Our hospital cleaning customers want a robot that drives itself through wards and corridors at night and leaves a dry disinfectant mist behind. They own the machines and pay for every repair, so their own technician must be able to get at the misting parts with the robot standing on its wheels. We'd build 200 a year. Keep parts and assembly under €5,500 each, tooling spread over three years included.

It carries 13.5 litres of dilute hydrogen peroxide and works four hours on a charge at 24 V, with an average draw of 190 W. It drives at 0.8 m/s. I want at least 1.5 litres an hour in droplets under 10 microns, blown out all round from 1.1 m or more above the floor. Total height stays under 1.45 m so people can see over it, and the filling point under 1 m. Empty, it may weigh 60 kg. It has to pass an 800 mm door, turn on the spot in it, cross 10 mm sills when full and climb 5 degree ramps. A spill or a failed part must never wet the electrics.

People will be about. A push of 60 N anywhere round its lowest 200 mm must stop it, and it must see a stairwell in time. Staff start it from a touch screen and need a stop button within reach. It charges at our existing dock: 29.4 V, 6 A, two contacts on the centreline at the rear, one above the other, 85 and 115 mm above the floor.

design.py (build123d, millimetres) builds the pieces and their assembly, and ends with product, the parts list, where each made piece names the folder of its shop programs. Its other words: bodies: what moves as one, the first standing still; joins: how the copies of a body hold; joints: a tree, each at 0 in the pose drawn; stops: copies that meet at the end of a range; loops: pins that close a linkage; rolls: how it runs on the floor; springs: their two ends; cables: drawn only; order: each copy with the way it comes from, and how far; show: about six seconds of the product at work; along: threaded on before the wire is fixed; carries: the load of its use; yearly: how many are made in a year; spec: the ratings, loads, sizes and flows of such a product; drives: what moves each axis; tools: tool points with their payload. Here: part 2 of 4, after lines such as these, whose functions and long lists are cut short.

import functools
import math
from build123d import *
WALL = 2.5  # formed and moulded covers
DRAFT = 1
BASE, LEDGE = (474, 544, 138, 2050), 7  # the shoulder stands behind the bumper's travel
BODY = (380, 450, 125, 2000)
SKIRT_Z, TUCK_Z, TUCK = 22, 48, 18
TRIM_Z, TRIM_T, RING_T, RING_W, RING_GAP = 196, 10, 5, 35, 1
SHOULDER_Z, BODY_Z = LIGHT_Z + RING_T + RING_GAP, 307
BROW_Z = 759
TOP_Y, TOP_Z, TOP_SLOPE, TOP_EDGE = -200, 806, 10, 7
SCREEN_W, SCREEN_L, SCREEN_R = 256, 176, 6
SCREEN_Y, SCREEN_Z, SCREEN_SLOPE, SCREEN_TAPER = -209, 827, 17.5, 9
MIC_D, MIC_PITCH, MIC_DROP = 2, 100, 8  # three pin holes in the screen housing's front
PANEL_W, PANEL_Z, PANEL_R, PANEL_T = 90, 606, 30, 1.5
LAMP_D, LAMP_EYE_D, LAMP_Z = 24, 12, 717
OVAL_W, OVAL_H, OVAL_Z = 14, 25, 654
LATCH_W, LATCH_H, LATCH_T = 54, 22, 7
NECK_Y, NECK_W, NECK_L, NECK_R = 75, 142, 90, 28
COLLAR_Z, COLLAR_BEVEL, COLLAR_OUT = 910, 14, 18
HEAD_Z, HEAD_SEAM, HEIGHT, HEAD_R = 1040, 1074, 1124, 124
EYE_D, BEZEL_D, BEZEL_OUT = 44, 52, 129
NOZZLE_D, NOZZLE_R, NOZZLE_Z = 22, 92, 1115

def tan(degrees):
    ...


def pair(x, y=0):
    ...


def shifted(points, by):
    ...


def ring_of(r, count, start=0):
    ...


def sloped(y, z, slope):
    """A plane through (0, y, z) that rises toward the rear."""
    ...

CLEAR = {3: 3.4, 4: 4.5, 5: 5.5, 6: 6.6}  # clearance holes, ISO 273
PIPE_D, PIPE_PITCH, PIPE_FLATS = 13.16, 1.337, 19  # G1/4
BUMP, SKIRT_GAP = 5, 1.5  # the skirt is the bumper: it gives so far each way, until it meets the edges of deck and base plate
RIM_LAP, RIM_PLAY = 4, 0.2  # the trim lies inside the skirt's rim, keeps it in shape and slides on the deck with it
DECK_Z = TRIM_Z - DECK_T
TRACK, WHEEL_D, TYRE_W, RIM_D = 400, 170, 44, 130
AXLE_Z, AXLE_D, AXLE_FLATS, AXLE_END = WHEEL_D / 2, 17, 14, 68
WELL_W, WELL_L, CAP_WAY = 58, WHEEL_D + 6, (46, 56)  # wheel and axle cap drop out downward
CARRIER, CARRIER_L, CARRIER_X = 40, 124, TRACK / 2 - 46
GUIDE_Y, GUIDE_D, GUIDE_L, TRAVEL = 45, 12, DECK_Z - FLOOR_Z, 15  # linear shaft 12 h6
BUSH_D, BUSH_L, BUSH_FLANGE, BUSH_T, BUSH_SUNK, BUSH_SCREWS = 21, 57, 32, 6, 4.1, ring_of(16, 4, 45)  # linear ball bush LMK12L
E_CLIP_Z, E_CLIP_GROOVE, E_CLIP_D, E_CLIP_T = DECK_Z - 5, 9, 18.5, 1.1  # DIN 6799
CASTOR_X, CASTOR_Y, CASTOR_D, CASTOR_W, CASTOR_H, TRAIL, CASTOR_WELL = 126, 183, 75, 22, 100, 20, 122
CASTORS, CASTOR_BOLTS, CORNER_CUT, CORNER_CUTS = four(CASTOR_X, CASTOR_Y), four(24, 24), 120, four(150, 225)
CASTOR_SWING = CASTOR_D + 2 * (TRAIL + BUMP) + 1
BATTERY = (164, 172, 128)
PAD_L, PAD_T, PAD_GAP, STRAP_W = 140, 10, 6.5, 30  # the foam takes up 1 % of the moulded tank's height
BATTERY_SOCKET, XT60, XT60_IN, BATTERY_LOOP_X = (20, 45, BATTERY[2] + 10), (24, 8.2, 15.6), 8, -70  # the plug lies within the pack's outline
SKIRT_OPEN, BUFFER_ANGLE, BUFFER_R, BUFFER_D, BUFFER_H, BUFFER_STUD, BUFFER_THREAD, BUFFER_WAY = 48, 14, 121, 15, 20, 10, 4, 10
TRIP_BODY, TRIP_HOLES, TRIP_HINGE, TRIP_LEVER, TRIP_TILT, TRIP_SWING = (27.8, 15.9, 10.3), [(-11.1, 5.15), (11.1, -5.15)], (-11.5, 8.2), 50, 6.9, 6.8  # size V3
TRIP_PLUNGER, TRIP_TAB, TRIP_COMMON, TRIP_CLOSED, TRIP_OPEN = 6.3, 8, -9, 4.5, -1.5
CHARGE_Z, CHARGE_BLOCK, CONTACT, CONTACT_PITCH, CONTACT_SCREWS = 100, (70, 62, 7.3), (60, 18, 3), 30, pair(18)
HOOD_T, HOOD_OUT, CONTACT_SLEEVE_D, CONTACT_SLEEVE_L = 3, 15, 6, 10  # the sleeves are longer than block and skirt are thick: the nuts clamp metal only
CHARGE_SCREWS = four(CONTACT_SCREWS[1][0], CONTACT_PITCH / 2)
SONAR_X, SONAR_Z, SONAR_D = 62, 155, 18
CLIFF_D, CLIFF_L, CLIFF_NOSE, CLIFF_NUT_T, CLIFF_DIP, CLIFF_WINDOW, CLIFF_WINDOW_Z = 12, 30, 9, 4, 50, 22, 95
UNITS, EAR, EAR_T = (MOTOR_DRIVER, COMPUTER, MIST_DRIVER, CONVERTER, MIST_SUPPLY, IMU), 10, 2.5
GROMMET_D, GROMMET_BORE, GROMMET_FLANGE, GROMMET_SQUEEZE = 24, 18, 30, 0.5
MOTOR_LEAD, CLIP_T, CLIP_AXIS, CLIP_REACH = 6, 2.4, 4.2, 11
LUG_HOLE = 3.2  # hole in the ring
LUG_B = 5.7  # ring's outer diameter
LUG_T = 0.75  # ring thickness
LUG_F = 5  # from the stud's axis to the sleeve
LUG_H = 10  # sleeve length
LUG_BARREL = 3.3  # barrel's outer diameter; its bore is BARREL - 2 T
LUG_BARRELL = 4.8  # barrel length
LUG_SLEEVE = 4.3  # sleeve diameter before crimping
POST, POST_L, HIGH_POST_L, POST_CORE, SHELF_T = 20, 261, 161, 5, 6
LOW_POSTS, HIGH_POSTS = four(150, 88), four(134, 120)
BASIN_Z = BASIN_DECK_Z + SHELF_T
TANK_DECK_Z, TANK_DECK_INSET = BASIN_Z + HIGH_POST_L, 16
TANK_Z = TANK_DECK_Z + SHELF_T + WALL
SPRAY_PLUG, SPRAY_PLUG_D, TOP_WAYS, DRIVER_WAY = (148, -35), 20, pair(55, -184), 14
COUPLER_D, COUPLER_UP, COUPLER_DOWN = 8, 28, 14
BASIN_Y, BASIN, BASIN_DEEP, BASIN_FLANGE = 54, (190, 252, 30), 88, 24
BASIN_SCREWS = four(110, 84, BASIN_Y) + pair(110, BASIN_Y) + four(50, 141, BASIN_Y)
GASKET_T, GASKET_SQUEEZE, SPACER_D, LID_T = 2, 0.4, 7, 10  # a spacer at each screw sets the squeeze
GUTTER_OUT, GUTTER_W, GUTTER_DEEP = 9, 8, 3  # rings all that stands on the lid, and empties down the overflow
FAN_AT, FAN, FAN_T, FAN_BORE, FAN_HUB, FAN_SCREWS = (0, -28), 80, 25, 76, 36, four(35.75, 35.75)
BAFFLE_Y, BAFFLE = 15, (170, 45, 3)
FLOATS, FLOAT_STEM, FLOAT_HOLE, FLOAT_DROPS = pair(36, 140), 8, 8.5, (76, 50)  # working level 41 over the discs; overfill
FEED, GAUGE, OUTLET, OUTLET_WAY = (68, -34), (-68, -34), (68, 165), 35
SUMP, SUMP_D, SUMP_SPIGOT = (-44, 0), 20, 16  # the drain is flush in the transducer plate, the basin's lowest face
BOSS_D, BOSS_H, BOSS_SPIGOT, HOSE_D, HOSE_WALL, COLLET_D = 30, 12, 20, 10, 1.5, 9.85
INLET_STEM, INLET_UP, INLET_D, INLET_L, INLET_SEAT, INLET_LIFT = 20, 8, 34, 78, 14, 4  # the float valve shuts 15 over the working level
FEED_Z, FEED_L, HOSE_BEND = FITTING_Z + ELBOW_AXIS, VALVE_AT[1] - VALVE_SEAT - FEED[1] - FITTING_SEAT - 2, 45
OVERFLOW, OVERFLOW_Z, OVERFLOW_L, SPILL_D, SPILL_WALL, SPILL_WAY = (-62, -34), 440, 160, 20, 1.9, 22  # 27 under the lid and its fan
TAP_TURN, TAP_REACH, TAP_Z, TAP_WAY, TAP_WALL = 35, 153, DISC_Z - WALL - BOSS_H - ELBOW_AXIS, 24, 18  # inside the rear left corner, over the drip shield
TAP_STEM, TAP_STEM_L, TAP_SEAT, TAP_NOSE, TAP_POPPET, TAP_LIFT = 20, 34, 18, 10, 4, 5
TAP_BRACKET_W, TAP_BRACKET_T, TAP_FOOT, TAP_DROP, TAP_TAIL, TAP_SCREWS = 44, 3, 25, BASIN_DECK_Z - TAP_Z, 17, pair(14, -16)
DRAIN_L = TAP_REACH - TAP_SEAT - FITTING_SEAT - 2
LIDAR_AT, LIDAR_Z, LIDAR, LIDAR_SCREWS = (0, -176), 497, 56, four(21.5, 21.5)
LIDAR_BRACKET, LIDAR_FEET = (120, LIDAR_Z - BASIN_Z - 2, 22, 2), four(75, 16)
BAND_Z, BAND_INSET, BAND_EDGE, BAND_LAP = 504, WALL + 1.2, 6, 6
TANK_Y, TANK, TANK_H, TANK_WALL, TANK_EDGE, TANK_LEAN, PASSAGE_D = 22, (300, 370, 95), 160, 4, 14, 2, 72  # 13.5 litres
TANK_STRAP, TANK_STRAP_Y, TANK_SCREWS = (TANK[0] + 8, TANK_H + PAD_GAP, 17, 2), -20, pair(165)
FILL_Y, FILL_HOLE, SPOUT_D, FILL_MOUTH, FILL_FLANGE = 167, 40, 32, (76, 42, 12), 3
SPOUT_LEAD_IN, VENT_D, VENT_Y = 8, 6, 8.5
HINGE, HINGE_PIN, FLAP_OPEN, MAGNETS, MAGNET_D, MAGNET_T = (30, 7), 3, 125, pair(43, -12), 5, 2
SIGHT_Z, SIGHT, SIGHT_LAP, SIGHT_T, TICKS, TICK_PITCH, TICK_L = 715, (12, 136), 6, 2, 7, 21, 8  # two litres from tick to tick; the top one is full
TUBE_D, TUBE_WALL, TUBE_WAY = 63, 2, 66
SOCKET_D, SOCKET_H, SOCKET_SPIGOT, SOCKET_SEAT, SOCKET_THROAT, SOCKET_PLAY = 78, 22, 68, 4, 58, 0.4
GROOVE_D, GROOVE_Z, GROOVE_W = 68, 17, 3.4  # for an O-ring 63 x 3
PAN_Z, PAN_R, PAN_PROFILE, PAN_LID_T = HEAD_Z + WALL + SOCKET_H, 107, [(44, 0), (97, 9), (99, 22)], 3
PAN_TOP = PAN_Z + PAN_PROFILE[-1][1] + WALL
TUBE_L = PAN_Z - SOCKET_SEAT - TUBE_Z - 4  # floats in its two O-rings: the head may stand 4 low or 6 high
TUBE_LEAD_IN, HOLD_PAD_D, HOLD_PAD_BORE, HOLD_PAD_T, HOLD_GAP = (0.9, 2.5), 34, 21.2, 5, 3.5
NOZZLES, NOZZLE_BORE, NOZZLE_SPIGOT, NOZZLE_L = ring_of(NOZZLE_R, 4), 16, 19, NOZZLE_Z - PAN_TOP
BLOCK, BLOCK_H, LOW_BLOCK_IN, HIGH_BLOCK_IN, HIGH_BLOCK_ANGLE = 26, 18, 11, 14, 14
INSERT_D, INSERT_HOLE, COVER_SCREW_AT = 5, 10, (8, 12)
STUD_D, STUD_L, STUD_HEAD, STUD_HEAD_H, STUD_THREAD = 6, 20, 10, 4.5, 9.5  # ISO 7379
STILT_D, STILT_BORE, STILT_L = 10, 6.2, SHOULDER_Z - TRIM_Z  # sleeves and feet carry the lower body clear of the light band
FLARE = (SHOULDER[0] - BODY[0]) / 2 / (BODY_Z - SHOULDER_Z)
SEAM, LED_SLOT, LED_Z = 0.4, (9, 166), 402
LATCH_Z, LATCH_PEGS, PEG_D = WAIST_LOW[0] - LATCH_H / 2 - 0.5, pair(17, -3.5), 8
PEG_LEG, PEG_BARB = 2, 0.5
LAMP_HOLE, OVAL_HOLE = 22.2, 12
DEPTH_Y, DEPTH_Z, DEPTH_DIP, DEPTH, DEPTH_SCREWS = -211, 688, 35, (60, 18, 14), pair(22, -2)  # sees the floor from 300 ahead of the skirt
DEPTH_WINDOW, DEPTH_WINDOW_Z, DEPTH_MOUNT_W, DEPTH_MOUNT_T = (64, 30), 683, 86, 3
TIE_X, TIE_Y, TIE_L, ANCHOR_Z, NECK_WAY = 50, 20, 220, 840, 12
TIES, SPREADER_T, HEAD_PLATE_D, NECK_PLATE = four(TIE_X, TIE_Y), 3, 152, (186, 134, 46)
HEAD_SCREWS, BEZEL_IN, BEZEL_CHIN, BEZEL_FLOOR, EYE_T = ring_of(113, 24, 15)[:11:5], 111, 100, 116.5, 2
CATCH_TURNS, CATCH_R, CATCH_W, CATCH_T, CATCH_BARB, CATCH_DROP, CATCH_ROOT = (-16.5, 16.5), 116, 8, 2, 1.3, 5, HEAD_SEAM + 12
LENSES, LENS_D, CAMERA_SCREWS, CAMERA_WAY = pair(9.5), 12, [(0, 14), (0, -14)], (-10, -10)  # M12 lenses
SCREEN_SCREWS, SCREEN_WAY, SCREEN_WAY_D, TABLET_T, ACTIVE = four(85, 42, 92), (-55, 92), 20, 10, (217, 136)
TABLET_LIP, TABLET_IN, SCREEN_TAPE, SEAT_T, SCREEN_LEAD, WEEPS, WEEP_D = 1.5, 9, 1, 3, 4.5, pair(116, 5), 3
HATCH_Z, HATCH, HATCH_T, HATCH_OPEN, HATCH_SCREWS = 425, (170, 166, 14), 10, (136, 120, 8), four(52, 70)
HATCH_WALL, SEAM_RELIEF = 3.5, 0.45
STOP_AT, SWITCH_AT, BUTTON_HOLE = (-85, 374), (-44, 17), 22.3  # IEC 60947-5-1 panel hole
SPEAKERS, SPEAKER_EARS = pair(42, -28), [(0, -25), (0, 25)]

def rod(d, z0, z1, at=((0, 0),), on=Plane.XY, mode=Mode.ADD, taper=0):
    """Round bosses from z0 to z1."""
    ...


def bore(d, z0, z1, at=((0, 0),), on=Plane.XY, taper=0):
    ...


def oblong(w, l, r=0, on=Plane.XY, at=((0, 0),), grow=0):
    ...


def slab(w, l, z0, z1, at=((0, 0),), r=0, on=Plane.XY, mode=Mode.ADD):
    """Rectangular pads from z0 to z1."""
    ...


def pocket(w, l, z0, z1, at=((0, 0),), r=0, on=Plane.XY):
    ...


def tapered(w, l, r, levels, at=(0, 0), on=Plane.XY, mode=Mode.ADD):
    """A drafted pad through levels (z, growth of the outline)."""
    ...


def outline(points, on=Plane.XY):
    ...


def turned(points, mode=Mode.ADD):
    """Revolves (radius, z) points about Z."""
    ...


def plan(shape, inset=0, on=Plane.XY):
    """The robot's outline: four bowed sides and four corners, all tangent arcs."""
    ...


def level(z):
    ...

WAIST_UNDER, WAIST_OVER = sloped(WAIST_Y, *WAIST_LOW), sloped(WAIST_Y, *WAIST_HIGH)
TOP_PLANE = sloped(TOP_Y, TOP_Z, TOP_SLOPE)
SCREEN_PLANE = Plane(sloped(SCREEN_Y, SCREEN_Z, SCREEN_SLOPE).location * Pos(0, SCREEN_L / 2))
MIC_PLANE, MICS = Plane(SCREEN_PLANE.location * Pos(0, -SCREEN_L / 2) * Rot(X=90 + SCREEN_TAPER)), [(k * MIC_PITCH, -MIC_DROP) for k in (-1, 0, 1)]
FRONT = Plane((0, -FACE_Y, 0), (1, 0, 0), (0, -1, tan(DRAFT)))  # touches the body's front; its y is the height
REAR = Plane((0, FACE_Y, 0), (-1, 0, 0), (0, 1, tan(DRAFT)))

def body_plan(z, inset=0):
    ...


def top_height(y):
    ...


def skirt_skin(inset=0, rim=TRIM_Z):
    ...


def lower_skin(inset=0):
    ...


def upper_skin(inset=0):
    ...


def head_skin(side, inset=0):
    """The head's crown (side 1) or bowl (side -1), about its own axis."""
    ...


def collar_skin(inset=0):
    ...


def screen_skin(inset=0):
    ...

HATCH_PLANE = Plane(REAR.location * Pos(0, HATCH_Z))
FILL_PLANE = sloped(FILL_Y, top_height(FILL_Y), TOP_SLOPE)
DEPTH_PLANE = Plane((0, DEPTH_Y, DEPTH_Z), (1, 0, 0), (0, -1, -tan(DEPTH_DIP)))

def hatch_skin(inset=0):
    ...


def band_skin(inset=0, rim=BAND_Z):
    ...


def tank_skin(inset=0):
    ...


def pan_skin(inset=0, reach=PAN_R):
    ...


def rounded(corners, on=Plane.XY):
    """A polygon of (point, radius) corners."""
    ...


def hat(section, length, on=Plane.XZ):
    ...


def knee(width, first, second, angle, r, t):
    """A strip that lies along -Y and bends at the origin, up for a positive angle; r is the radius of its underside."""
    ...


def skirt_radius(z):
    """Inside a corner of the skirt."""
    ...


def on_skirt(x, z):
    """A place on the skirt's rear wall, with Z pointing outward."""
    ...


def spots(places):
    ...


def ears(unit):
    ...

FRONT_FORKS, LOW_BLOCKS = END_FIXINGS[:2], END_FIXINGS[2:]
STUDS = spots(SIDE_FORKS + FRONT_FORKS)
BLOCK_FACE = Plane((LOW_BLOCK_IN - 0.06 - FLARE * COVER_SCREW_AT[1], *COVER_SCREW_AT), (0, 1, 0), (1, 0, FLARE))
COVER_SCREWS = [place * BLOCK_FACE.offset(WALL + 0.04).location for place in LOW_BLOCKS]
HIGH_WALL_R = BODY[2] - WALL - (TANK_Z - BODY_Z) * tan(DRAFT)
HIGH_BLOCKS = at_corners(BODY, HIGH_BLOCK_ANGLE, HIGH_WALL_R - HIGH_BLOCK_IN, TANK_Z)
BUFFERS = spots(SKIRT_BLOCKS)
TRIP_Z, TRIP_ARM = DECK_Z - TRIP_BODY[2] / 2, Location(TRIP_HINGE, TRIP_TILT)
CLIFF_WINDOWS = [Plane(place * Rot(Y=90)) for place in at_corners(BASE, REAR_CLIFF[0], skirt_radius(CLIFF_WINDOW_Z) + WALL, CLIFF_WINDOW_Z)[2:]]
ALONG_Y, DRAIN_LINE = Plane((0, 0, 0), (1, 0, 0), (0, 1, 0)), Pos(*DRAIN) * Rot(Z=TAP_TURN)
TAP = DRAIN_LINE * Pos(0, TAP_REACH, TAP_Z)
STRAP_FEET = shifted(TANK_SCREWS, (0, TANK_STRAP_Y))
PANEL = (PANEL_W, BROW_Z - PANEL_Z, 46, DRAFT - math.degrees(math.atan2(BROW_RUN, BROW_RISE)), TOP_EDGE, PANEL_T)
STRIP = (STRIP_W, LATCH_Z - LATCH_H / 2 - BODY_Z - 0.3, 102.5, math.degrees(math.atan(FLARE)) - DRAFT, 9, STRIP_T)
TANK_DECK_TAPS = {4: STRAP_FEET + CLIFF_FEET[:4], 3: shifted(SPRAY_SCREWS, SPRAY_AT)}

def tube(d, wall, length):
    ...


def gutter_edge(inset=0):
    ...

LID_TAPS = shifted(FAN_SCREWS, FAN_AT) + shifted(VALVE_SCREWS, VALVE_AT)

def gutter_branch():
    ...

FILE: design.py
def make_basin_lid():
    with BuildPart() as lid:
        extrude(oblong(*BASIN, at=[(0, BASIN_Y)], grow=BASIN_FLANGE), LID_T)
        bore(CLEAR[4], 0, LID_T, BASIN_SCREWS)
        bore(FAN_BORE, 0, LID_T, [FAN_AT])
        bore(4, 0, LID_T, LID_TAPS)
        bore(SOCKET_SPIGOT, 0, LID_T, [(0, NECK_Y)])
        bore(FLOAT_HOLE, 0, LID_T, FLOATS)
        bore(INLET_STEM + 0.5, 0, LID_T, [FEED])
        with BuildSketch(level(LID_T)):
            add(gutter_edge())
            add(gutter_edge(GUTTER_W), mode=Mode.SUBTRACT)
            add(gutter_branch())
        extrude(amount=-GUTTER_DEEP, mode=Mode.SUBTRACT)
        bore(GUTTER_W, 0, LID_T, [OVERFLOW])
    return lid.part


def make_baffle():
    with BuildPart() as baffle:
        slab(*BAFFLE[:2], 0, BAFFLE[2], r=1)
    return baffle.part


def weld_boss(d, spigot):
    """Tapped G1/4; its spigot stands in a hole of the wall."""
    with BuildPart() as boss:
        rod(d, -BOSS_H, 0)
        rod(spigot - 0.2, 0, WALL)
        chamfer(boss.edges().group_by(Axis.Z)[-1], 0.5)
        bore(PIPE_D, -BOSS_H, WALL)
    return boss.part


def make_drain_boss():
    return weld_boss(SUMP_D, SUMP_SPIGOT)


def make_tank_boss():
    return weld_boss(BOSS_D, BOSS_SPIGOT)


def make_mist_socket():
    fit, throat, spigot, outer = (TUBE_D + SOCKET_PLAY) / 2, SOCKET_THROAT / 2, SOCKET_SPIGOT / 2 - 0.1, SOCKET_D / 2
    with BuildPart() as socket:
        turned([(throat, -WALL), (spigot, -WALL), (spigot, 0), (outer, 0), (outer, SOCKET_H), (fit + 1, SOCKET_H), (fit, SOCKET_H - 1), (fit, SOCKET_SEAT), (throat, SOCKET_SEAT)])
        bore(GROOVE_D, GROOVE_Z - GROOVE_W / 2, GROOVE_Z + GROOVE_W / 2)
    return socket.part


def make_mist_tube():
    r, (deep, long) = TUBE_D / 2, TUBE_LEAD_IN
    end = [(r - TUBE_WALL, 0), (r - deep, 0), (r, long)]
    with BuildPart() as part:
        turned(end + [(x, TUBE_L - z) for x, z in end[::-1]])
    return part.part


def make_feed_tube():
    return tube(HOSE_D, HOSE_WALL, FEED_L)


def make_drain_tube():
    return tube(HOSE_D, HOSE_WALL, DRAIN_L)


def make_tap_bracket():
    """Hangs under the basin deck; its origin is the outer corner of the bend."""
    t, end = TAP_BRACKET_T, -TAP_DROP - TAP_TAIL
    side = [((-TAP_FOOT, 0), 0), ((0, 0), 2 * t), ((0, end), 0), ((-t, end), 0), ((-t, -t), t), ((-TAP_FOOT, -t), 0)]
    with BuildPart() as bracket:
        extrude(rounded(side, Plane.YZ), TAP_BRACKET_W / 2, both=True)
        bore(CLEAR[4], -t, 0, TAP_SCREWS)
        bore(TAP_STEM + 0.5, 0, t, [(0, -TAP_DROP)], Plane.XZ)
    return bracket.part


def make_lidar_bracket():
    with BuildPart() as bracket:
        hat(LIDAR_BRACKET, LIDAR)
        bore(CLEAR[3], 0, LIDAR_Z - BASIN_Z, LIDAR_SCREWS)
        bore(CLEAR[4], 0, LIDAR_BRACKET[3], LIDAR_FEET)
    return bracket.part


def make_tank_deck():
    with BuildPart() as deck:
        extrude(plan(BODY, TANK_DECK_INSET), SHELF_T)
        with Locations(*[(x, y, SHELF_T) for x, y in HIGH_POSTS]):
            CounterSinkHole(CLEAR[6] / 2, 6.72, counter_sink_angle=90)  # ISO 10642 M6
        bore(CLEAR[4], 0, SHELF_T, spots(HIGH_BLOCKS))
        bore(TUBE_WAY, 0, SHELF_T, [(0, NECK_Y)])
        bore(BOSS_D + 1, 0, SHELF_T, [GAUGE])  # locates the tank
        bore(OUTLET_WAY, 0, SHELF_T, [OUTLET])  # with room for the tank's shrinkage
        bore(GROMMET_D, 0, SHELF_T, TOP_WAYS)
        for d, at in TANK_DECK_TAPS.items():
            bore(d, 0, SHELF_T, at)
    return deck.part


def make_tank():
    """Its origin is the foot of the mist passage."""
    with BuildPart() as tank:
        add(tank_skin())
        add(tank_skin(TANK_WALL), mode=Mode.SUBTRACT)
        bore(BOSS_SPIGOT, 0, 2 * TANK_WALL, shifted([OUTLET, GAUGE], (0, -NECK_Y)))
        bore(FILL_HOLE, TANK_H - 2 * TANK_WALL, TANK_H, [(0, FILL_Y - NECK_Y)])
    return tank.part


def make_tank_strap():
    with BuildPart() as strap:
        hat(TANK_STRAP, STRAP_W)
        bore(CLEAR[4], 0, TANK_STRAP[3], TANK_SCREWS)
    return strap.part


def make_manifold_pan():
    with BuildPart() as pan:
        add(pan_skin())
        add(pan_skin(WALL), mode=Mode.SUBTRACT)
        bore(SOCKET_SPIGOT, 0, 2 * WALL)  # condensate drains back here
    return pan.part


def make_manifold_pad():
    """Closed-cell foam: seals a nozzle to the crown and holds the manifold down."""
    return tube(HOLD_PAD_D, (HOLD_PAD_D - HOLD_PAD_BORE) / 2, HOLD_PAD_T)


def make_manifold_lid():
    with BuildPart() as lid:
        rod(2 * PAN_R, 0, PAN_LID_T)
        bore(NOZZLE_SPIGOT + 0.2, 0, PAN_LID_T, NOZZLES)
    return lid.part


# ---- Covers
def skirt_opening():
    with BuildSketch() as opening:
        add(plan(BASE, SKIRT_OPEN))
        add(oblong(WELL_W, WELL_L, 6, at=pair(TRACK / 2)))
        with Locations(*CASTORS):
            Circle(CASTOR_SWING / 2)
    return opening.sketch


def make_skirt():
    """Hangs on four rubber buffers, clear of the chassis; its rim laps the trim."""
    with BuildPart() as skirt:
        add(skirt_skin(0, TRIM_Z + RIM_LAP))
        add(skirt_skin(WALL, TRIM_Z + RIM_LAP + 1), mode=Mode.SUBTRACT)
        extrude(skirt_opening(), TUCK_Z, mode=Mode.SUBTRACT)
        bore(CONTACT_SLEEVE_D + 0.5, -2 * WALL, 1, CHARGE_SCREWS, Plane(on_skirt(0, CHARGE_Z)))
        for x in (-SONAR_X, 0, SONAR_X):
            bore(SONAR_D, -2 * WALL, 1, on=Plane(on_skirt(x, SONAR_Z)))
        for window in CLIFF_WINDOWS:
            bore(CLIFF_WINDOW, -2 * WALL, 1, on=window)
    return skirt.part


def ring(inset, t, screw_way):
    """Trim and light band are cemented together and move with the skirt; their holes leave room for its travel"""
    with BuildPart() as part:
        extrude(plan(BASE, inset), t)
        extrude(plan(BASE, RING_W), t, mode=Mode.SUBTRACT)
        bore(STILT_D + 2 * (BUMP + RIM_PLAY), 0, t, STUDS + spots(LOW_BLOCKS))
        bore(screw_way, 0, t, BUFFERS)
    return part.part


def make_black_trim():
    return ring(WALL + RIM_PLAY, TRIM_T, BUFFER_WAY + 2 * BUMP)


def make_light_band():
    return ring(0, RING_T, BUFFER_WAY)


@functools.cache
def lower_shell():
    with BuildPart() as shell:
        add(lower_skin())
        split(bisect_by=WAIST_UNDER, keep=Keep.BOTTOM)
        split(bisect_by=level(SHOULDER_Z + SEAM / 2), keep=Keep.TOP)
        add(lower_skin(WALL), mode=Mode.SUBTRACT)
        pocket(*LED_SLOT, -2 * WALL, 1, [(0, LED_Z)], 4, FRONT)
        bore(PEG_D + 0.2, -2 * WALL, 1, shifted(LATCH_PEGS, (0, LATCH_Z)), FRONT)
        pocket(*HATCH_OPEN[:2], -8, 1, r=HATCH_OPEN[2], on=HATCH_PLANE)
        bore(4, -8, 1, HATCH_SCREWS, HATCH_PLANE)
        split(bisect_by=Plane.YZ.offset(SEAM / 2), keep=Keep.TOP)  # the seam lies under the light strip
    return shell.part


def make_lower_body_right():
    with BuildPart() as half:
        add(lower_shell())
        bore(CLEAR[4], -2 * WALL, 1, on=Plane(COVER_SCREWS[1]))
    return half.part


def make_lower_body_left():
    with BuildPart() as half:
        mirror(lower_shell(), Plane.YZ)
        bore(CLEAR[4], -2 * WALL, 1, on=Plane(COVER_SCREWS[0]))
        bore(TAP_WAY, 0, TAP_WALL + 1, on=Plane(TAP * ALONG_Y.location))  # for the drain hose
    return half.part


def wall_block(reach, lean):
    """Lies inside a cover whose wall is at X = reach and leans inward"""
    face = reach - 0.06
    extrude(outline([(-8, 0), (face, 0), (face - lean * BLOCK_H, BLOCK_H), (-4, BLOCK_H), (-8, BLOCK_H - 4)], Plane.XZ), BLOCK / 2, both=True)


def make_lower_block():
    """Stays on the chassis; a lower half is screwed to it from outside."""
    with BuildPart() as block:
        wall_block(LOW_BLOCK_IN, FLARE)
        rod(STILT_D, -STILT_L, 0)
        bore(INSERT_D, -STILT_L, INSERT_HOLE - STILT_L)
        bore(INSERT_D, -INSERT_HOLE, 0, on=BLOCK_FACE)
    return block.part


def fork(*mouths):
    """Bonded in a lower half; its T-slot slides sideways under the head of a stud. mouths: the angles toward which it is open."""
    lip = STUD_L - STILT_L - 0.3
    with BuildPart() as block:
        wall_block(LOW_BLOCK_IN, FLARE)
        chamfer(block.edges().group_by(Axis.Z)[0].sort_by(Axis.X)[:3], RING_GAP + 0.5)  # rides up onto the stud's sleeve
        for angle in mouths:
            way = Plane.XY.rotated((0, 0, angle))
            for d, z0, z1 in ((STUD_D + 1, 0, lip), (STUD_HEAD + 1.2, lip, lip + STUD_HEAD_H + 0.8)):
                bore(d, z0, z1)
                pocket(BLOCK, d, z0, z1, [(BLOCK / 2, 0)], on=way)
            mouth = max(way.to_local_coords(corner.center()).X for corner in block.vertices())
            extrude(outline([(mouth - 10, 0), (mouth, -STUD_HEAD / 2), (mouth, STUD_HEAD / 2)], way), lip, dir=(0, 0, 1), mode=Mode.SUBTRACT)  # lead-in
    return block.part


def make_side_fork():
    return fork(180)


def make_front_fork():
    return fork(90, 270)


def corner_block(reach, wall_r, deep):
    """Bonded in a cover's rounded corner, with a hole for an insert"""
    with BuildPart() as block:
        wall_block(reach + 1, 0)
        rod(2 * wall_r - 0.12, 0, BLOCK_H, [(reach - wall_r, 0)], mode=Mode.INTERSECT, taper=DRAFT)
        bore(INSERT_D, 0, deep)
    return block.part


def make_upper_block():
    return corner_block(HIGH_BLOCK_IN, HIGH_WALL_R, INSERT_HOLE)


def make_skirt_block():
    wall_r = skirt_radius(DECK_Z - BUFFER_H)
    return corner_block(wall_r - BUFFER_R, wall_r, BUFFER_STUD + 2)


def make_light_strip():
    with BuildPart() as strip:
        knee(*STRIP)
    return strip.part

def make_latch_block():
    crest, tip = -WALL - 0.8, -WALL - 3.6
    with BuildPart() as peg:  # split and barbed: ties the two lower halves together
        rod(PEG_D, crest, LATCH_T - 1)
        for barb in pair(PEG_BARB):
            rod(PEG_D, crest, tip, [barb], taper=18)
            rod(PEG_D, crest, -WALL, [barb], taper=38)  # the sloping back lets go when the block is prised
        pocket(PEG_D - 2 * PEG_LEG, 2 * PEG_D, tip, LATCH_T - 1.5)
    with BuildPart() as block:
        slab(LATCH_W, LATCH_H, 0, LATCH_T, r=3)
        fillet(block.edges().group_by(Axis.Z)[-1], 1.5)
        pocket(LATCH_W - 5, LATCH_H - 5, 0, LATCH_T - 1.5, r=1)
        pocket(8, 3, 0, 1.5, pair(LATCH_PEGS[1][0], -LATCH_H / 2))  # notches for a blade
        with Locations(*LATCH_PEGS):
            add(peg.part)
    return block.part


BAND_HOLES = {CLEAR[4]: spots(HIGH_BLOCKS) + STRAP_FEET, TUBE_WAY: [(0, NECK_Y)], GROMMET_FLANGE + 2: [GAUGE, *TOP_WAYS], OUTLET_WAY: [OUTLET]}
BAND_RIM = WAIST_UNDER.offset(-BAND_LAP)


def make_waist_band():
    """Black polycarbonate that passes the infrared of lidar and cliff sensors; its top is clamped under the tank"""
    with BuildPart() as band:
        add(band_skin())
        add(band_skin(WALL, BAND_Z - 1), mode=Mode.SUBTRACT)
        for d, at in BAND_HOLES.items():
            bore(d, TANK_Z - WALL, TANK_Z, at)
        split(bisect_by=BAND_RIM, keep=Keep.TOP)  # the basin's lid comes out under it at the rear
    return band.part


NECK_HOLES = {TUBE_WAY: [(0, 0)], CLEAR[4]: TIES, NECK_WAY: [(-TIE_X, 0)]}


def make_upper_body():
    with BuildPart() as shell:
        add(upper_skin())
        split(bisect_by=WAIST_OVER, keep=Keep.TOP)
        add(upper_skin(WALL), mode=Mode.SUBTRACT)
        for d, at in NECK_HOLES.items():
            bore(d, TOP_Z, COLLAR_Z, shifted(at, (0, NECK_Y)))
        pocket(*FILL_MOUTH[:2], TOP_Z, COLLAR_Z, [(0, FILL_Y)], FILL_MOUTH[2])
        bore(4, -2 * WALL, 1, SCREEN_SCREWS, TOP_PLANE)
        bore(SCREEN_WAY_D, -2 * WALL, 1, [SCREEN_WAY], TOP_PLANE)
        bore(LAMP_HOLE, -2 * WALL, 1, [(0, LAMP_Z)], FRONT)
        bore(OVAL_HOLE, -2 * WALL, 1, [(0, OVAL_Z)], FRONT)
        pocket(*DEPTH_WINDOW, -2 * WALL, 1, [(0, DEPTH_WINDOW_Z)], 6, FRONT)  # behind the sensor panel
        pocket(*SIGHT, -2 * WALL, 1, [(0, SIGHT_Z)], 4, REAR)  # the level shows through the tank's wall
        bore(BUTTON_HOLE, -2 * WALL, 1, [STOP_AT], TOP_PLANE)  # behind the neck
    return shell.part


def panel_face(top):
    """The sensor panel as seen from the front, from its bend."""
    with BuildSketch() as face:
        add(rounded([((-PANEL_W / 2, -PANEL[1]), PANEL_R), ((PANEL_W / 2, -PANEL[1]), PANEL_R), ((PANEL_W / 2, top), 0), ((-PANEL_W / 2, top), 0)]))
        with Locations((0, LAMP_Z - BROW_Z)):
            Circle(LAMP_HOLE / 2 + 0.1, mode=Mode.SUBTRACT)
        with Locations((0, OVAL_Z - BROW_Z)):
            SlotOverall(OVAL_H + 0.3, OVAL_W + 0.3, rotation=90, mode=Mode.SUBTRACT)
    return face.sketch


def make_sensor_panel():
    """Black polycarbonate that passes the depth camera's infrared."""
    with BuildPart() as panel:
        knee(*PANEL)
        extrude(panel_face(PANEL[2] + 1), PANEL[2], both=True, mode=Mode.INTERSECT)
    return panel.part


def make_oval_lens():
    with BuildPart() as lens:
        with BuildSketch():
            SlotOverall(OVAL_H, OVAL_W, rotation=90)
        extrude(amount=EYE_T)
    return lens.part


def make_depth_mount():
    """Bonded inside the upper body, each side of the depth camera's window"""
    _, high, deep = DEPTH
    back = -deep - DEPTH_MOUNT_T
    with BuildPart() as mount:
        slab(DEPTH_MOUNT_W, high - 4, back, 2 * deep, [(0, -2)], on=DEPTH_PLANE)
        pocket(DEPTH_WINDOW[0] + 2, 2 * high, -deep, 2 * deep, on=DEPTH_PLANE)
        bore(CLEAR[3], back, -deep, DEPTH_SCREWS, DEPTH_PLANE)
        loft([body_plan(z, WALL + 0.05) for z in (TANK_Z, BROW_Z)], ruled=True, mode=Mode.INTERSECT)
    return mount.part


TICK_PLACES = [(0, TICK_PITCH * (k - TICKS // 2)) for k in range(TICKS)]


def sight_outline():
    return oblong(*SIGHT, 4, grow=SIGHT_LAP)


def make_level_window():
    """At the rear, under the filler"""
    with BuildPart() as window:
        extrude(sight_outline(), SIGHT_T)
        pocket(TICK_L, 0.2, SIGHT_T - 0.3, SIGHT_T, TICK_PLACES)
    return window.part


@functools.cache
def screen_moulding():
    with BuildPart() as ribs:  # the screen is bonded on these
        for v in (28, 152):
            tapered(SCREEN_W - 50, 1.9, 0, [(1, 0), (40, -0.4)], (0, v), TOP_PLANE)
        split(bisect_by=SCREEN_PLANE.offset(-TABLET_T), keep=Keep.BOTTOM)
    with BuildPart() as housing:
        add(screen_skin())
        add(screen_skin(WALL), mode=Mode.SUBTRACT)
        add(ribs.part)
        rod(7.5, 1, 12, SCREEN_SCREWS, TOP_PLANE, taper=DRAFT)
        bore(3, 12, 0, SCREEN_SCREWS, TOP_PLANE, taper=0.6)
        bore(SCREEN_WAY_D, 0, WALL, [SCREEN_WAY], TOP_PLANE)
        bore(WEEP_D, 0, WALL, WEEPS, TOP_PLANE)  # at its lowest corners, which overhang the body
    return housing.part


def make_screen_housing():
    with BuildPart() as housing:
        add(screen_moulding())
        bore(MIC_D, -WALL - 1, 1, MICS, MIC_PLANE)  # for the screen's microphones
    return housing.part


def screen_ring(inset, thick):
    with BuildPart() as part:
        slab(SCREEN_W - 2 * inset, SCREEN_L - 2 * inset, 0, thick, r=SCREEN_R - WALL)
        extrude(oblong(SCREEN_W, SCREEN_L, SCREEN_R, grow=0.3 - TABLET_IN), thick, mode=Mode.SUBTRACT)
    return part.part


SEAT_DEEP = TABLET_LIP + SCREEN_TAPE + SEAT_T


def make_screen_seat():
    """Bonded all round in the housing, under the screen's lip"""
    return screen_ring(WALL + SEAT_DEEP * tan(SCREEN_TAPER) + 0.03, SEAT_T)


def make_screen_gasket():
    """Closed-cell foam, adhesive on both faces, between lip and seat"""
    return screen_ring(WALL + 0.5, SCREEN_TAPE)


def neck_spigot(z, way, y=0):
    """A low drafted rim that centres the neck"""
    tapered(NECK_W, NECK_L, NECK_R, [(z, -WALL - 0.15), (z + 4 * way, -WALL - 0.4)], (0, y))
    tapered(NECK_W, NECK_L, NECK_R, [(z, -WALL - 1.8), (z + 4 * way, -WALL - 1.6)], (0, y), mode=Mode.SUBTRACT)


@functools.cache
def collar_outside():
    with BuildPart() as outside:
        add(collar_skin())
        neck_spigot(COLLAR_Z, 1, NECK_Y)
    return outside.part


def make_neck_collar():
    with BuildPart() as collar:
        add(collar_outside())
        add(collar_skin(WALL), mode=Mode.SUBTRACT)
        for d, at in NECK_HOLES.items():
            bore(d, COLLAR_Z - WALL, COLLAR_Z, shifted(at, (0, NECK_Y)))
    return collar.part


def make_neck_plate():
    """Lies under the sloping deck and carries the tie rods' pull out to the collar's foot"""
    with BuildPart() as plate:
        slab(*NECK_PLATE[:2], 0, SPREADER_T, r=NECK_PLATE[2])
        for d, at in NECK_HOLES.items():
            bore(d + 2, 0, SPREADER_T, at)
        bore(NECK_WAY + 8, 0, SPREADER_T, NECK_HOLES[NECK_WAY])  # the plastic on both sides keeps the camera's lead off this edge
    return plate.part


def make_head_plate():
    """Carries the tie rods' pull out to the neck's wall"""
    with BuildPart() as plate:
        rod(HEAD_PLATE_D, 0, SPREADER_T)
        bore(SOCKET_D + 2, 0, SPREADER_T)
        bore(CLEAR[4], 0, SPREADER_T, TIES)
        bore(NECK_WAY + 2, 0, SPREADER_T, NECK_HOLES[NECK_WAY])
    return plate.part


def make_neck_anchor():
    """Gives the tie rods' nuts a level seat under the neck plate"""
    with BuildPart() as anchor:
        slab(20, 2 * TIE_Y + 18, 0, 30, r=4)
        split(bisect_by=sloped(0, top_height(NECK_Y) - ANCHOR_Z, TOP_SLOPE).offset(-WALL - SPREADER_T), keep=Keep.BOTTOM)
        bore(CLEAR[4], 0, 30, [(0, -TIE_Y), (0, TIE_Y)])
        bore(NECK_WAY, 0, 30)
    return anchor.part


def make_neck():
    with BuildPart() as neck:
        extrude(oblong(NECK_W, NECK_L, NECK_R), HEAD_Z - COLLAR_Z)
        extrude(oblong(NECK_W, NECK_L, NECK_R, grow=-WALL), HEAD_Z - COLLAR_Z, mode=Mode.SUBTRACT)
    return neck.part


@functools.cache
def bowl_outside():
    with BuildPart() as outside:
        add(head_skin(-1))
        neck_spigot(HEAD_Z, -1)
        bore(7.6, HEAD_Z, HEAD_SEAM - WALL, HEAD_SCREWS, taper=DRAFT)  # screw wells at the rear
    return outside.part


def make_head_bowl():
    inner = HEAD_R - WALL
    with BuildPart() as room:
        add(head_skin(-1, WALL))
        bore(11.6, HEAD_Z, HEAD_SEAM, HEAD_SCREWS, taper=DRAFT)
    with BuildPart() as bowl:
        add(bowl_outside())
        add(room.part, mode=Mode.SUBTRACT)
        turned([(inner, HEAD_SEAM), (inner + 1.1, HEAD_SEAM), (inner + 1, HEAD_SEAM + 1.5), (inner + 0.05, HEAD_SEAM + 1.5)])  # lip
        bore(3.2, HEAD_SEAM - WALL, HEAD_SEAM, HEAD_SCREWS)
        for d, at in NECK_HOLES.items():
            bore(d, HEAD_Z, HEAD_Z + 2 * WALL, at)
        bore(3, HEAD_Z, HEAD_Z + 2 * WALL, [(0, HEAD_PLATE_D / 2 + 2)])  # weep hole behind the neck
        bore(BEZEL_D + 0.1, BEZEL_CHIN - 0.1, BEZEL_OUT, [(0, HEAD_SEAM)], Plane.XZ)
        pocket(BEZEL_D + 2, 30, HEAD_SEAM, HEAD_SEAM + 2, [(0, -HEAD_R)])
    return bowl.part


def make_head_crown():
    inner, lid = HEAD_R - WALL, PAN_TOP + PAN_LID_T
    with BuildPart() as room:
        add(head_skin(1, WALL))
        bore(6.5, HEIGHT - 20, HEAD_SEAM, HEAD_SCREWS, taper=0.6)
        bore(NOZZLE_D + 4, lid + HOLD_GAP, HEIGHT, NOZZLES, taper=-DRAFT)  # sleeves that press on the manifold's pads
    with BuildPart() as crown:
        add(head_skin(1))
        add(room.part, mode=Mode.SUBTRACT)
        turned([(inner - 1, HEAD_SEAM), (inner + 1.25, HEAD_SEAM), (inner + 1.15, HEAD_SEAM + 1.7), (inner - 1, HEAD_SEAM + 1.7)], Mode.SUBTRACT)  # rebate
        bore(2.4, HEAD_SEAM, HEAD_SEAM + 7.6, HEAD_SCREWS, taper=0.6)
        bore(NOZZLE_D + 1.2, lid - 2, HEIGHT, NOZZLES, taper=DRAFT)
        bore(BEZEL_D + 0.1, BEZEL_IN - 0.1, BEZEL_OUT, [(0, HEAD_SEAM)], Plane.XZ)
    return crown.part


def make_crown_catch():
    """Bonded in the crown, each side of the camera; it hooks under a lug of the bezel. X runs out from the head's axis"""
    ledge, back = HEAD_SEAM - CATCH_DROP - 0.1, CATCH_R + CATCH_T
    finger = [(CATCH_R, CATCH_ROOT), (CATCH_R, ledge), (CATCH_R - CATCH_BARB, ledge), (CATCH_R - CATCH_BARB, ledge - 1), (CATCH_R + 0.4, ledge - 4), (back, ledge - 4), (back, CATCH_ROOT)]
    with BuildPart() as catch:
        slab(12, CATCH_W, CATCH_ROOT, HEIGHT, [(CATCH_R, 0)])
        add(head_skin(1, WALL + 0.05), mode=Mode.INTERSECT)
        extrude(outline(finger, Plane.XZ), CATCH_W / 2, both=True)
    return catch.part


def make_nozzle():
    inner, spigot, outer = NOZZLE_BORE / 2, NOZZLE_SPIGOT / 2, NOZZLE_D / 2
    with BuildPart() as nozzle:
        turned([(inner, 0), (spigot - 0.4, 0), (spigot, 0.4), (spigot, PAN_LID_T), (outer, PAN_LID_T), (outer, NOZZLE_L), (inner, NOZZLE_L)])
    return nozzle.part


def make_camera_bezel():
    """Z runs out from the head's axis."""
    with BuildPart() as bezel:
        rod(BEZEL_D, BEZEL_CHIN, BEZEL_OUT)
        fillet(bezel.edges().group_by(Axis.Z)[-1], 2.5)
        for turn in CATCH_TURNS:
            slab(3 * CATCH_W, 3, CATCH_R - 8, CATCH_R - 0.2, [(0, 1.5 - CATCH_DROP)], on=Plane.XY.rotated((0, turn, 0)))  # lugs for the crown's catches
        pocket(BEZEL_D, BEZEL_D, BEZEL_CHIN, BEZEL_IN, [(0, BEZEL_D / 2 - 2)])  # clears the manifold
        bore(EYE_D + 2, BEZEL_CHIN, BEZEL_IN)
        bore(EYE_D - 4, BEZEL_FLOOR, BEZEL_OUT)
        bore(EYE_D + 0.3, BEZEL_OUT - EYE_T, BEZEL_OUT)
        bore(1.75, BEZEL_IN, BEZEL_FLOOR, CAMERA_SCREWS)
        bore(8, BEZEL_IN, BEZEL_FLOOR, [CAMERA_WAY])
    return bezel.part


def make_camera_window():
    with BuildPart() as window:
        rod(EYE_D, 0, EYE_T)
        bore(LENS_D + 0.4, 0, EYE_T, LENSES)
    return window.part


# ---- Filler behind the neck and service panel at the rear
def funnel_skin(wall):
    mouth, throat, neck = top_height(FILL_Y) - 10, TANK_Z + TANK_H + 25, TANK_Z + TANK_H - TANK_WALL - 2
    with BuildPart() as skin:
        extrude(oblong(*FILL_MOUTH, level(mouth), [(0, FILL_Y)], -0.3 - wall), 30)
        loft([oblong(*FILL_MOUTH, level(mouth), [(0, FILL_Y)], -0.3 - wall), oblong(SPOUT_D + 1, SPOUT_D + 1, SPOUT_D / 2, level(throat + wall), [(0, FILL_Y)], -wall)])
        rod(SPOUT_D - 2 * wall, neck, throat + wall, [(0, FILL_Y)])
        rod(SPOUT_D - 2 * wall, neck, neck - SPOUT_LEAD_IN, [(0, FILL_Y)], taper=20)  # finds the tank's grommet
    return skin.part


def make_filler_funnel():
    pin = Plane(FILL_PLANE.from_local_coords((0, *HINGE)), z_dir=(1, 0, 0))
    with BuildPart() as room:
        add(funnel_skin(1.8))
        pocket(VENT_D + 3, 30, TANK_Z, COLLAR_Z, [(0, FILL_Y + VENT_Y + 10.5)], 4)  # a rib carries the vent
    with BuildPart() as funnel:
        slab(FILL_MOUTH[0] + 20, 61, 0, FILL_FLANGE, [(0, 5)], 8, FILL_PLANE)
        add(funnel_skin(0))
        add(room.part, mode=Mode.SUBTRACT)
        bore(VENT_D, TANK_Z, COLLAR_Z, [(0, FILL_Y + VENT_Y)])  # the tank's air leaves beside the liquid
        split(bisect_by=FILL_PLANE.offset(FILL_FLANGE), keep=Keep.BOTTOM)
        bore(MAGNET_D + 0.2, FILL_FLANGE - MAGNET_T, FILL_FLANGE, MAGNETS, FILL_PLANE)
        slab(10, 8, FILL_FLANGE, HINGE[1], pair(25, HINGE[0]), on=FILL_PLANE)  # hinge ears
        rod(8, 20, 30, on=pin)
        rod(8, -30, -20, on=pin)
        bore(HINGE_PIN + 0.1, -30, 30, on=pin)
    return funnel.part


def make_filler_lid():
    """Its origin is on the hinge."""
    seat, heel = FILL_FLANGE - HINGE[1], 6
    tip = ring_of(heel, 1, FLAP_OPEN + math.degrees(math.asin(seat / heel)))[0]
    with BuildPart() as lid:
        slab(FILL_MOUTH[0] + 36, 49, seat, seat + 4, [(0, -HINGE[0] - 0.5)], 8)  # overhangs each side for a finger
        slab(39, 18, seat + 0.6, seat + 6, [(0, -9)])
        rod(7, -19.7, 19.7, on=Plane.YZ)
        extrude(outline([tip, (-1.5, 2.5), (2.8, 0.5)], Plane.YZ), 19.5, both=True)  # meets the flange when open
        bore(HINGE_PIN + 0.3, -20, 20, on=Plane.YZ)
        bore(MAGNET_D + 0.2, seat, seat + MAGNET_T, shifted(MAGNETS, (0, -HINGE[0])))
    return lid.part


@functools.cache
def under_hatch():
    """The body's bow, with a relief over its seam."""
    with BuildPart() as bow:
        extrude(Pos(Z=-BODY[1] / 2) * plan(BODY, 0, Plane.XZ), HATCH[1], both=True)
        extrude(outline([(-40, -0.6), (0, SEAM_RELIEF), (40, -0.6)], Plane.XZ), HATCH[1], both=True)
    return bow.part


@functools.cache
def hatch_outside():
    with BuildPart() as outside:
        add(hatch_skin())
        bore(8, HATCH_T, WALL, HATCH_SCREWS, taper=DRAFT)
    return outside.part


def make_rear_panel():
    back = HATCH_T - HATCH_WALL
    with BuildPart() as room:
        add(hatch_skin(HATCH_WALL))
        bore(12, HATCH_T, -8, HATCH_SCREWS, taper=DRAFT)
    with BuildPart() as panel:
        add(hatch_outside())
        add(room.part, mode=Mode.SUBTRACT)
        add(under_hatch(), mode=Mode.SUBTRACT)
        bore(4, -8, WALL, HATCH_SCREWS)
        bore(BUTTON_HOLE, back, HATCH_T, [SWITCH_AT])
        pocket(30, 4, back, HATCH_T, [(0, v) for v in range(-48, 57, 8)], 1.5)  # air inlet
        for at in SPEAKERS:
            pocket(30, 3, back, HATCH_T, shifted([(0, v) for v in range(-12, 13, 6)], at), 1.2)
            rod(5.4, back, back - 6, shifted(SPEAKER_EARS, at), taper=DRAFT)
            bore(1.75, back - 6, back - 0.5, shifted(SPEAKER_EARS, at))
    return panel.part


def make_panel_pad():
    lean = HATCH_SCREWS[-1][0] / BODY[3]
    with BuildPart() as pad:
        extrude(outline([(-10, -9), (10, -9), (10, -10 * lean), (-10, 10 * lean)], Plane.XZ), 7, both=True)
        bore(2.8, -9, 1)
    return pad.part


# ---- Standard parts
def make_cap_screw(d, length):
    """ISO 4762"""
    head, key = {3: (5.5, 2.5), 4: (7, 3), 5: (8.5, 4), 6: (10, 5)}[d]
    with BuildPart() as screw:
        turned([(0, -length), (0.4 * d, -length), (d / 2, 0.1 * d - length), (d / 2, 0), (head / 2, 0), (head / 2, 0.9 * d), (0.45 * head, d), (0, d)])
        hexagon(key, 0.45 * d, d, Mode.SUBTRACT)
    return screw.part


def make_sunk_screw(d, length):
    """ISO 10642"""
    with BuildPart() as screw:
        turned([(0, -length), (d / 2, -length), (d / 2, -0.62 * d), (1.12 * d, 0), (0, 0)])
        hexagon(2 * d / 3, -0.4 * d, 0, Mode.SUBTRACT)
    return screw.part


def make_button_screw(d, length):
    """ISO 7380"""
    with BuildPart() as screw:
        turned([(0, -length), (0.4 * d, -length), (d / 2, 0.1 * d - length), (d / 2, 0), (0.95 * d, 0), (0.95 * d, 0.1 * d), (0.75 * d, 0.35 * d), (0.4 * d, 0.55 * d), (0, 0.55 * d)])
        hexagon(0.625 * d, 0.2 * d, d, Mode.SUBTRACT)
    return screw.part


def make_flange_bolt():
    """DIN 6921 M5 x 16"""
    with BuildPart() as bolt:
        turned([(0, -16), (2, -16), (2.5, -15.2), (2.5, 0), (5.9, 0), (5.9, 1), (3.9, 1.9), (0, 1.9)])
        hexagon(8, 0, 5.4)
    return bolt.part


def make_shoulder_screw():
    with BuildPart() as screw:
        rod(STUD_HEAD, STUD_L, STUD_L + STUD_HEAD_H)
        rod(STUD_D, 0, STUD_L)
        rod(5, -STUD_THREAD, 0)
        chamfer(screw.edges().group_by(Axis.Z)[0] + screw.edges().group_by(Axis.Z)[-1], 0.4)
        hexagon(3, STUD_L + 2, STUD_L + STUD_HEAD_H, Mode.SUBTRACT)
    return screw.part


def make_thumb_screw():
    with BuildPart() as screw:
        turned([(0, -10), (1.6, -10), (2, -9.6), (2, 0), (4, 0), (4, 6), (8, 6), (8, 9.5), (0, 9.5)])
        with Locations((0, 0, 8)), PolarLocations(8, 46):
            Box(0.6, 0.6, 4, rotation=(0, 0, 45), mode=Mode.SUBTRACT)  # straight knurl
    return screw.part


def make_e_clip():
    with BuildPart() as clip:
        rod(E_CLIP_D, 0, E_CLIP_T)
        bore(E_CLIP_GROOVE, 0, E_CLIP_T)
        pocket(E_CLIP_D, 0.84 * E_CLIP_GROOVE, 0, E_CLIP_T, [(E_CLIP_D / 2, 0)])
    return clip.part


def make_tapping_screw(d, length):
    with BuildPart() as screw:
        turned([(0, -length), (0.1 * d, -length), (d / 2, 0.8 * d - length), (d / 2, 0), (0.95 * d, 0), (0.95 * d, 0.48 * d), (0.62 * d, 0.83 * d), (0, 0.83 * d)])
        pocket(d, 0.2 * d, 0.4 * d, d)
        pocket(0.2 * d, d, 0.4 * d, d)
    return screw.part


def hexagon(flats, z0, z1, mode=Mode.ADD):
    with BuildSketch(level(z0)) as sketch:
        RegularPolygon(flats / 2, 6, major_radius=False)
    extrude(sketch.sketch, z1 - z0, mode=mode)


def make_nut(d, flats, height, locking=False):
    with BuildPart() as nut:
        hexagon(flats, 0, height)
        if locking:
            rod(0.94 * flats, height, height + 1.8, taper=15)
        bore(d, 0, height + 2)
    return nut.part


def make_cable_clip():
    """A P-clip as screwed down; the origin is under its screw."""
    loop = Plane.XZ.offset(-5)
    with BuildPart() as clip:
        slab(CLIP_REACH + 5, 10, 0, CLIP_T, [((CLIP_REACH - 5) / 2, 0)])
        rod(MOTOR_LEAD + CLIP_T + 0.2, 0, 10, [(CLIP_REACH, CLIP_AXIS)], loop)
        split(bisect_by=Plane.XY, keep=Keep.TOP)
        bore(MOTOR_LEAD, 0, 10, [(CLIP_REACH, CLIP_AXIS)], loop)
        bore(4.4, 0, CLIP_T)
    return clip.part


def make_lug_terminal():
    with BuildPart() as terminal:
        with BuildSketch():
            Circle(LUG_B / 2)
            with Locations((LUG_F / 2 - 0.1, 0)):
                Rectangle(LUG_F - 0.2, 0.85 * LUG_BARREL)  # the neck, which runs into the barrel
            Circle(LUG_HOLE / 2, mode=Mode.SUBTRACT)
        extrude(amount=LUG_T)
        with BuildSketch(Plane.YZ.offset(LUG_F - 0.8)):
            with Locations((0, LUG_BARREL / 2)):
                Circle(LUG_BARREL / 2)
                Circle(LUG_BARREL / 2 - LUG_T, mode=Mode.SUBTRACT)
        extrude(amount=LUG_BARRELL)
    return terminal.part


def make_lug_sleeve():
    with BuildPart() as sleeve:
        with BuildSketch(Plane.YZ.offset(LUG_F)):
            with Locations((0, LUG_BARREL / 2)):
                Circle(LUG_SLEEVE / 2)
                Circle(LUG_BARREL / 2 + 0.03, mode=Mode.SUBTRACT)
        extrude(amount=LUG_H)
        fillet(sleeve.edges().filter_by(GeomType.CIRCLE).group_by(Axis.X)[-1].sort_by(SortBy.RADIUS)[-1], 0.2)
    return sleeve.part


def make_pin(d, length):
    with BuildPart() as pin:
        rod(d, 0, length)
    return pin.part


def make_insert():
    return tube(INSERT_D, 0.5, -8)


def make_o_ring(inside, cord):
    with BuildPart() as seal:
        Torus((inside + cord) / 2, cord / 2)
    return seal.part


def make_bush():
    """The flange's underside is at Z = 0; balls and seals are undrawn"""
    with BuildPart() as bush:
        slab(BUSH_FLANGE, BUSH_FLANGE, 0, BUSH_T, r=4)
        rod(BUSH_D - 0.02, BUSH_T - BUSH_L, 0)
        chamfer(bush.edges().group_by(Axis.Z)[0], 0.5)
        bore(GUIDE_D + 0.04, -BUSH_L, BUSH_T)
        bore(CLEAR[4], 0, BUSH_T, BUSH_SCREWS)
        bore(7.5, BUSH_T - BUSH_SUNK, BUSH_T, BUSH_SCREWS)
    return bush.part


def make_standoff(d, flats, height, stud):
    with BuildPart() as standoff:
        hexagon(flats, 0, height)
        rod(d, -stud, 0)
        bore(d, height - 2 * d, height)
    return standoff.part


def make_buffer():
    """Rubber between two bonded steel plates, drawn as one piece"""
    with BuildPart() as buffer:
        rod(BUFFER_D, 0, BUFFER_H)
        rod(4, -BUFFER_STUD, 0)
        chamfer(buffer.edges().group_by(Axis.Z)[0], 0.4)
        bore(4, BUFFER_H - BUFFER_THREAD, BUFFER_H)
    return buffer.part


def make_grommet(hole, inside, flange, panel):
    with BuildPart() as grommet:
        rod(flange, 0, 2)
        rod(hole, -panel, 0)
        rod(hole + 3, -panel, -panel - 2, taper=45)
        bore(inside, -panel - 2, 2)
    return grommet.part


def make_screen_grommet():
    """Drawn free: the hole and the two walls squeeze it."""
    return make_grommet(SCREEN_WAY_D + 2 * GROMMET_SQUEEZE, SCREEN_LEAD, SCREEN_WAY_D + 6, 2 * (WALL - GROMMET_SQUEEZE))


# ---- Hub motor; Z is the axle, pointing outward from the tyre's middle
HUB_BEARINGS = (-22, 10)


def make_hub_stator():
    shoulder = CARRIER_X + CARRIER / 2 - TRACK / 2
    with BuildPart() as stator:
        rod(AXLE_D, -AXLE_END, 20)
        turned([(0, -12), (11, -12), (11, -3), (31, -3), (31, -12), (37, -12), (39, -16), (48, -16), (50, -12), (53.5, -12),
                (53.5, 10), (50, 10), (48, 14), (39, 14), (37, 10), (31, 10), (31, 1), (11, 1), (11, 10), (0, 10)])
        with PolarLocations(49, 27):
            Box(18, 2, 40, mode=Mode.SUBTRACT)  # winding slots
        pocket(AXLE_D, 4, -AXLE_END, shoulder, [(0, s * (AXLE_FLATS / 2 + 2)) for s in (-1, 1)])
        bore(8, -AXLE_END, -12)  # the lead leaves through the axle
    return stator.part


def make_hub_rotor():
    with BuildPart() as rotor:
        turned([(0, 24), (40, 24), (56, 21), (RIM_D / 2, 21), (RIM_D / 2, -19), (57, -19), (57, 17), (22, 19), (22, 10), (17.5, 10), (17.5, 20), (15, 20), (15, 21), (0, 21)])
    return rotor.part


def make_hub_cover():
    with BuildPart() as cover:
        turned([(9, -24), (24, -24), (28, -22), (RIM_D / 2, -22), (RIM_D / 2, -19), (22, -19), (22, -12), (17.5, -12), (17.5, -22), (15, -22), (15, -22.5), (9, -22.5)])
    return cover.part


def make_hub_magnets():
    with BuildPart() as magnets:
        turned([(54, -12), (57, -12), (57, 10), (54, 10)])
        with PolarLocations(54, 30):
            Box(4, 1, 30, mode=Mode.SUBTRACT)
    return magnets.part


def make_hub_encoder():
    with BuildPart() as encoder:
        turned([(12, -3), (30, -3), (30, -4.6), (12, -4.6)])
        slab(8, 10, -11, -4.6, [(20, 0)])  # reads a ring on the cover
    return encoder.part


def make_tyre():
    r, w = WHEEL_D / 2, TYRE_W / 2
    with BuildPart() as tyre:
        revolve(rounded([((RIM_D / 2, -w), 0), ((r, -w), 9), ((r, w), 9), ((RIM_D / 2, w), 0)], Plane.XZ), Axis.Z)
        for z in (-7, 7):
            turned([(r - 2, z - 1), (r, z - 1), (r, z + 1), (r - 2, z + 1)], Mode.SUBTRACT)
    return tyre.part


# ---- Castor; the plate's top is at Z = 0 and the wheel trails at +Y
CASTOR_AXLE = Plane((0, TRAIL, CASTOR_D / 2 - CASTOR_H), z_dir=(1, 0, 0))


def make_castor_plate():
    with BuildPart() as plate:
        slab(60, 60, -2, 0, r=5)
        bore(6.2, -2, 0, CASTOR_BOLTS)
        turned([(0, -2), (14.4, -2), (18.4, -5.95), (4, -5.95), (4, -12.1), (5.8, -12.1), (3.6, -14), (0, -14)])  # upper race and king pin
    return plate.part


def make_castor_fork():
    inside = CASTOR_W + 4
    with BuildPart() as fork:
        with BuildSketch(Plane.YZ):
            with Locations((TRAIL, CASTOR_AXLE.origin.Z)):
                Circle(8)
            Polygon((-20, -10), (-20, -16), (TRAIL - 6, CASTOR_AXLE.origin.Z - 5), (TRAIL + 8, CASTOR_AXLE.origin.Z), (20, -10), align=None)
        extrude(amount=inside / 2 + 2, both=True)
        pocket(inside, CASTOR_H, -CASTOR_H, -12)
        turned([(0, -10), (20, -10), (18.4, -6), (0, -6)])  # lower race
        bore(8.2, -12, -6)
        rod(6, -inside / 2, inside / 2, on=CASTOR_AXLE)
        for s in (-1, 1):
            rod(10, s * (inside / 2 + 2), s * (inside / 2 + 4), on=CASTOR_AXLE)
    return fork.part


def make_castor_wheel():
    with BuildPart() as wheel:
        rod(CASTOR_D, -CASTOR_W / 2, CASTOR_W / 2, on=CASTOR_AXLE)
        fillet(wheel.edges().filter_by(GeomType.CIRCLE), 4)
        for s in (-1, 1):
            bore(CASTOR_D - 20, s * 5, s * CASTOR_W / 2, on=CASTOR_AXLE)
        rod(15, -CASTOR_W / 2 - 1.8, CASTOR_W / 2 + 1.8, on=CASTOR_AXLE)
        bore(6.2, -CASTOR_W, CASTOR_W, on=CASTOR_AXLE)
    return wheel.part


# ---- Electrical units
def make_battery():
    x, y, z = BATTERY_SOCKET
    with BuildPart() as battery:
        slab(*BATTERY[:2], 0, BATTERY[2], r=8)
        fillet(battery.edges().group_by(Axis.Z)[-1], 4)
        slab(13, 20, x, x + 20, [(y, z)], on=Plane.YZ)
        pocket(XT60[1] - 0.06, XT60[2] - 0.06, x, x + XT60_IN, [(y, z)], 1, Plane.YZ)  # XT60 socket
    return battery.part


def make_battery_plug():
    """Its origin is in the socket's mouth."""
    with BuildPart() as plug:
        slab(*XT60[1:], XT60_IN - XT60[0], XT60_IN, r=1, on=Plane.YZ)
    return plug.part


def make_cliff_sensor():
    with BuildPart() as sensor:
        rod(CLIFF_D, CLIFF_NOSE - CLIFF_L, CLIFF_NOSE)
        chamfer(sensor.edges().filter_by(GeomType.CIRCLE), 0.6)
        bore(CLIFF_D - 4, CLIFF_NOSE - 0.5, CLIFF_NOSE)  # lens
    return sensor.part


def make_bumper_switch():
    long, high, thick = TRIP_BODY
    with BuildPart() as body:
        slab(long, high, -thick / 2, thick / 2, r=1)
        for z in (-thick / 2, thick / 2 - 2.4):
            slab(3, 2.4, z, z + 2.4, [TRIP_HINGE])  # ears for the lever's pin
        bore(1.6, 1 - thick / 2, thick / 2 - 1, [TRIP_HINGE])
        bore(3.1, -thick, thick, TRIP_HOLES)
        bore(4, -2, -high, [(TRIP_PLUNGER, 0)], Plane.XZ)
        slab(0.5, TRIP_TAB, -2.4, 2.4, [(TRIP_COMMON, -(high + TRIP_TAB) / 2)])
        slab(TRIP_TAB, 0.5, -2.4, 2.4, [((long + TRIP_TAB) / 2, y) for y in (TRIP_CLOSED, TRIP_OPEN)])
    return body.part

def make_bumper_lever():
    with BuildPart() as lever:
        rod(1.4, -4, 4, [TRIP_HINGE])
        slab(TRIP_LEVER, 0.5, -2.2, 2.2, [(TRIP_LEVER / 2, 0.65)], on=Plane(TRIP_ARM))
        rod(3, -7, -10.9, [(TRIP_PLUNGER, 0)], Plane.XZ)  # plunger
    return lever.part


def make_unit(unit, fins=0):
    """A cased module on a flange, with keyed sockets in its sides."""
    _, w, l, h, sockets = unit
    with BuildPart() as case:
        slab(w, l + 2 * EAR, 0, EAR_T, r=3)
        bore(CLEAR[3], 0, EAR_T, ears(unit))
        slab(w - 8, l, EAR_T, h, r=2)
        for side, y, width in sockets.values():
            slab(4, width, h / 2 - 3, h / 2 + 5, [(side * (w / 2 - 2), y)])
            slab(4, 2, h / 2 + 5, h / 2 + 6, [(side * (w / 2 - 2), y)])
        if fins:
            pocket(4, l, h - 6, h, [(8 * k - 4 * (fins - 1), 0) for k in range(fins)])
    return case.part


def make_lidar():
    with BuildPart() as lidar:
        slab(LIDAR, LIDAR, 0, 22, r=6)
        rod(48, 22, 41, taper=4)
        bore(3, 0, 8, LIDAR_SCREWS)
    return lidar.part


def make_panel_sensor(body, flange, length):
    with BuildPart() as sensor:
        turned([(0, 2), (flange / 2 - 1.5, 2), (flange / 2, 0), (body / 2, 0), (body / 2, 1 - length), (body / 2 - 1, -length), (0, -length)])
    return sensor.part


def make_spray_plug():
    with BuildPart() as plug:
        rod(26, 0, 3)
        rod(23, 3, 32, taper=4)
        rod(SPRAY_PLUG_D, -16, 0)
    return plug.part


def make_lead_coupler():
    with BuildPart() as coupler:
        rod(12, 0, 2)
        rod(10, 2, COUPLER_UP, taper=2)
        rod(COUPLER_D, -COUPLER_DOWN, 0)
    return coupler.part


def make_depth_camera():
    wide, high, deep = DEPTH
    with BuildPart() as camera:
        slab(wide, high, -deep, 0, r=4)
        bore(9, -0.5, 0, pair(7))  # lens and emitter
        bore(3, -deep, 5 - deep, DEPTH_SCREWS)
    return camera.part


def make_led_ring():
    with BuildPart() as tape:
        extrude(plan(BASE, RING_W), RING_T)
        extrude(plan(BASE, RING_W + 1.5), RING_T, mode=Mode.SUBTRACT)
    return tape.part


def make_led_bar():
    with BuildPart() as bar:
        slab(LED_SLOT[0] - 2, LED_SLOT[1] - 8, -3, 0)
    return bar.part
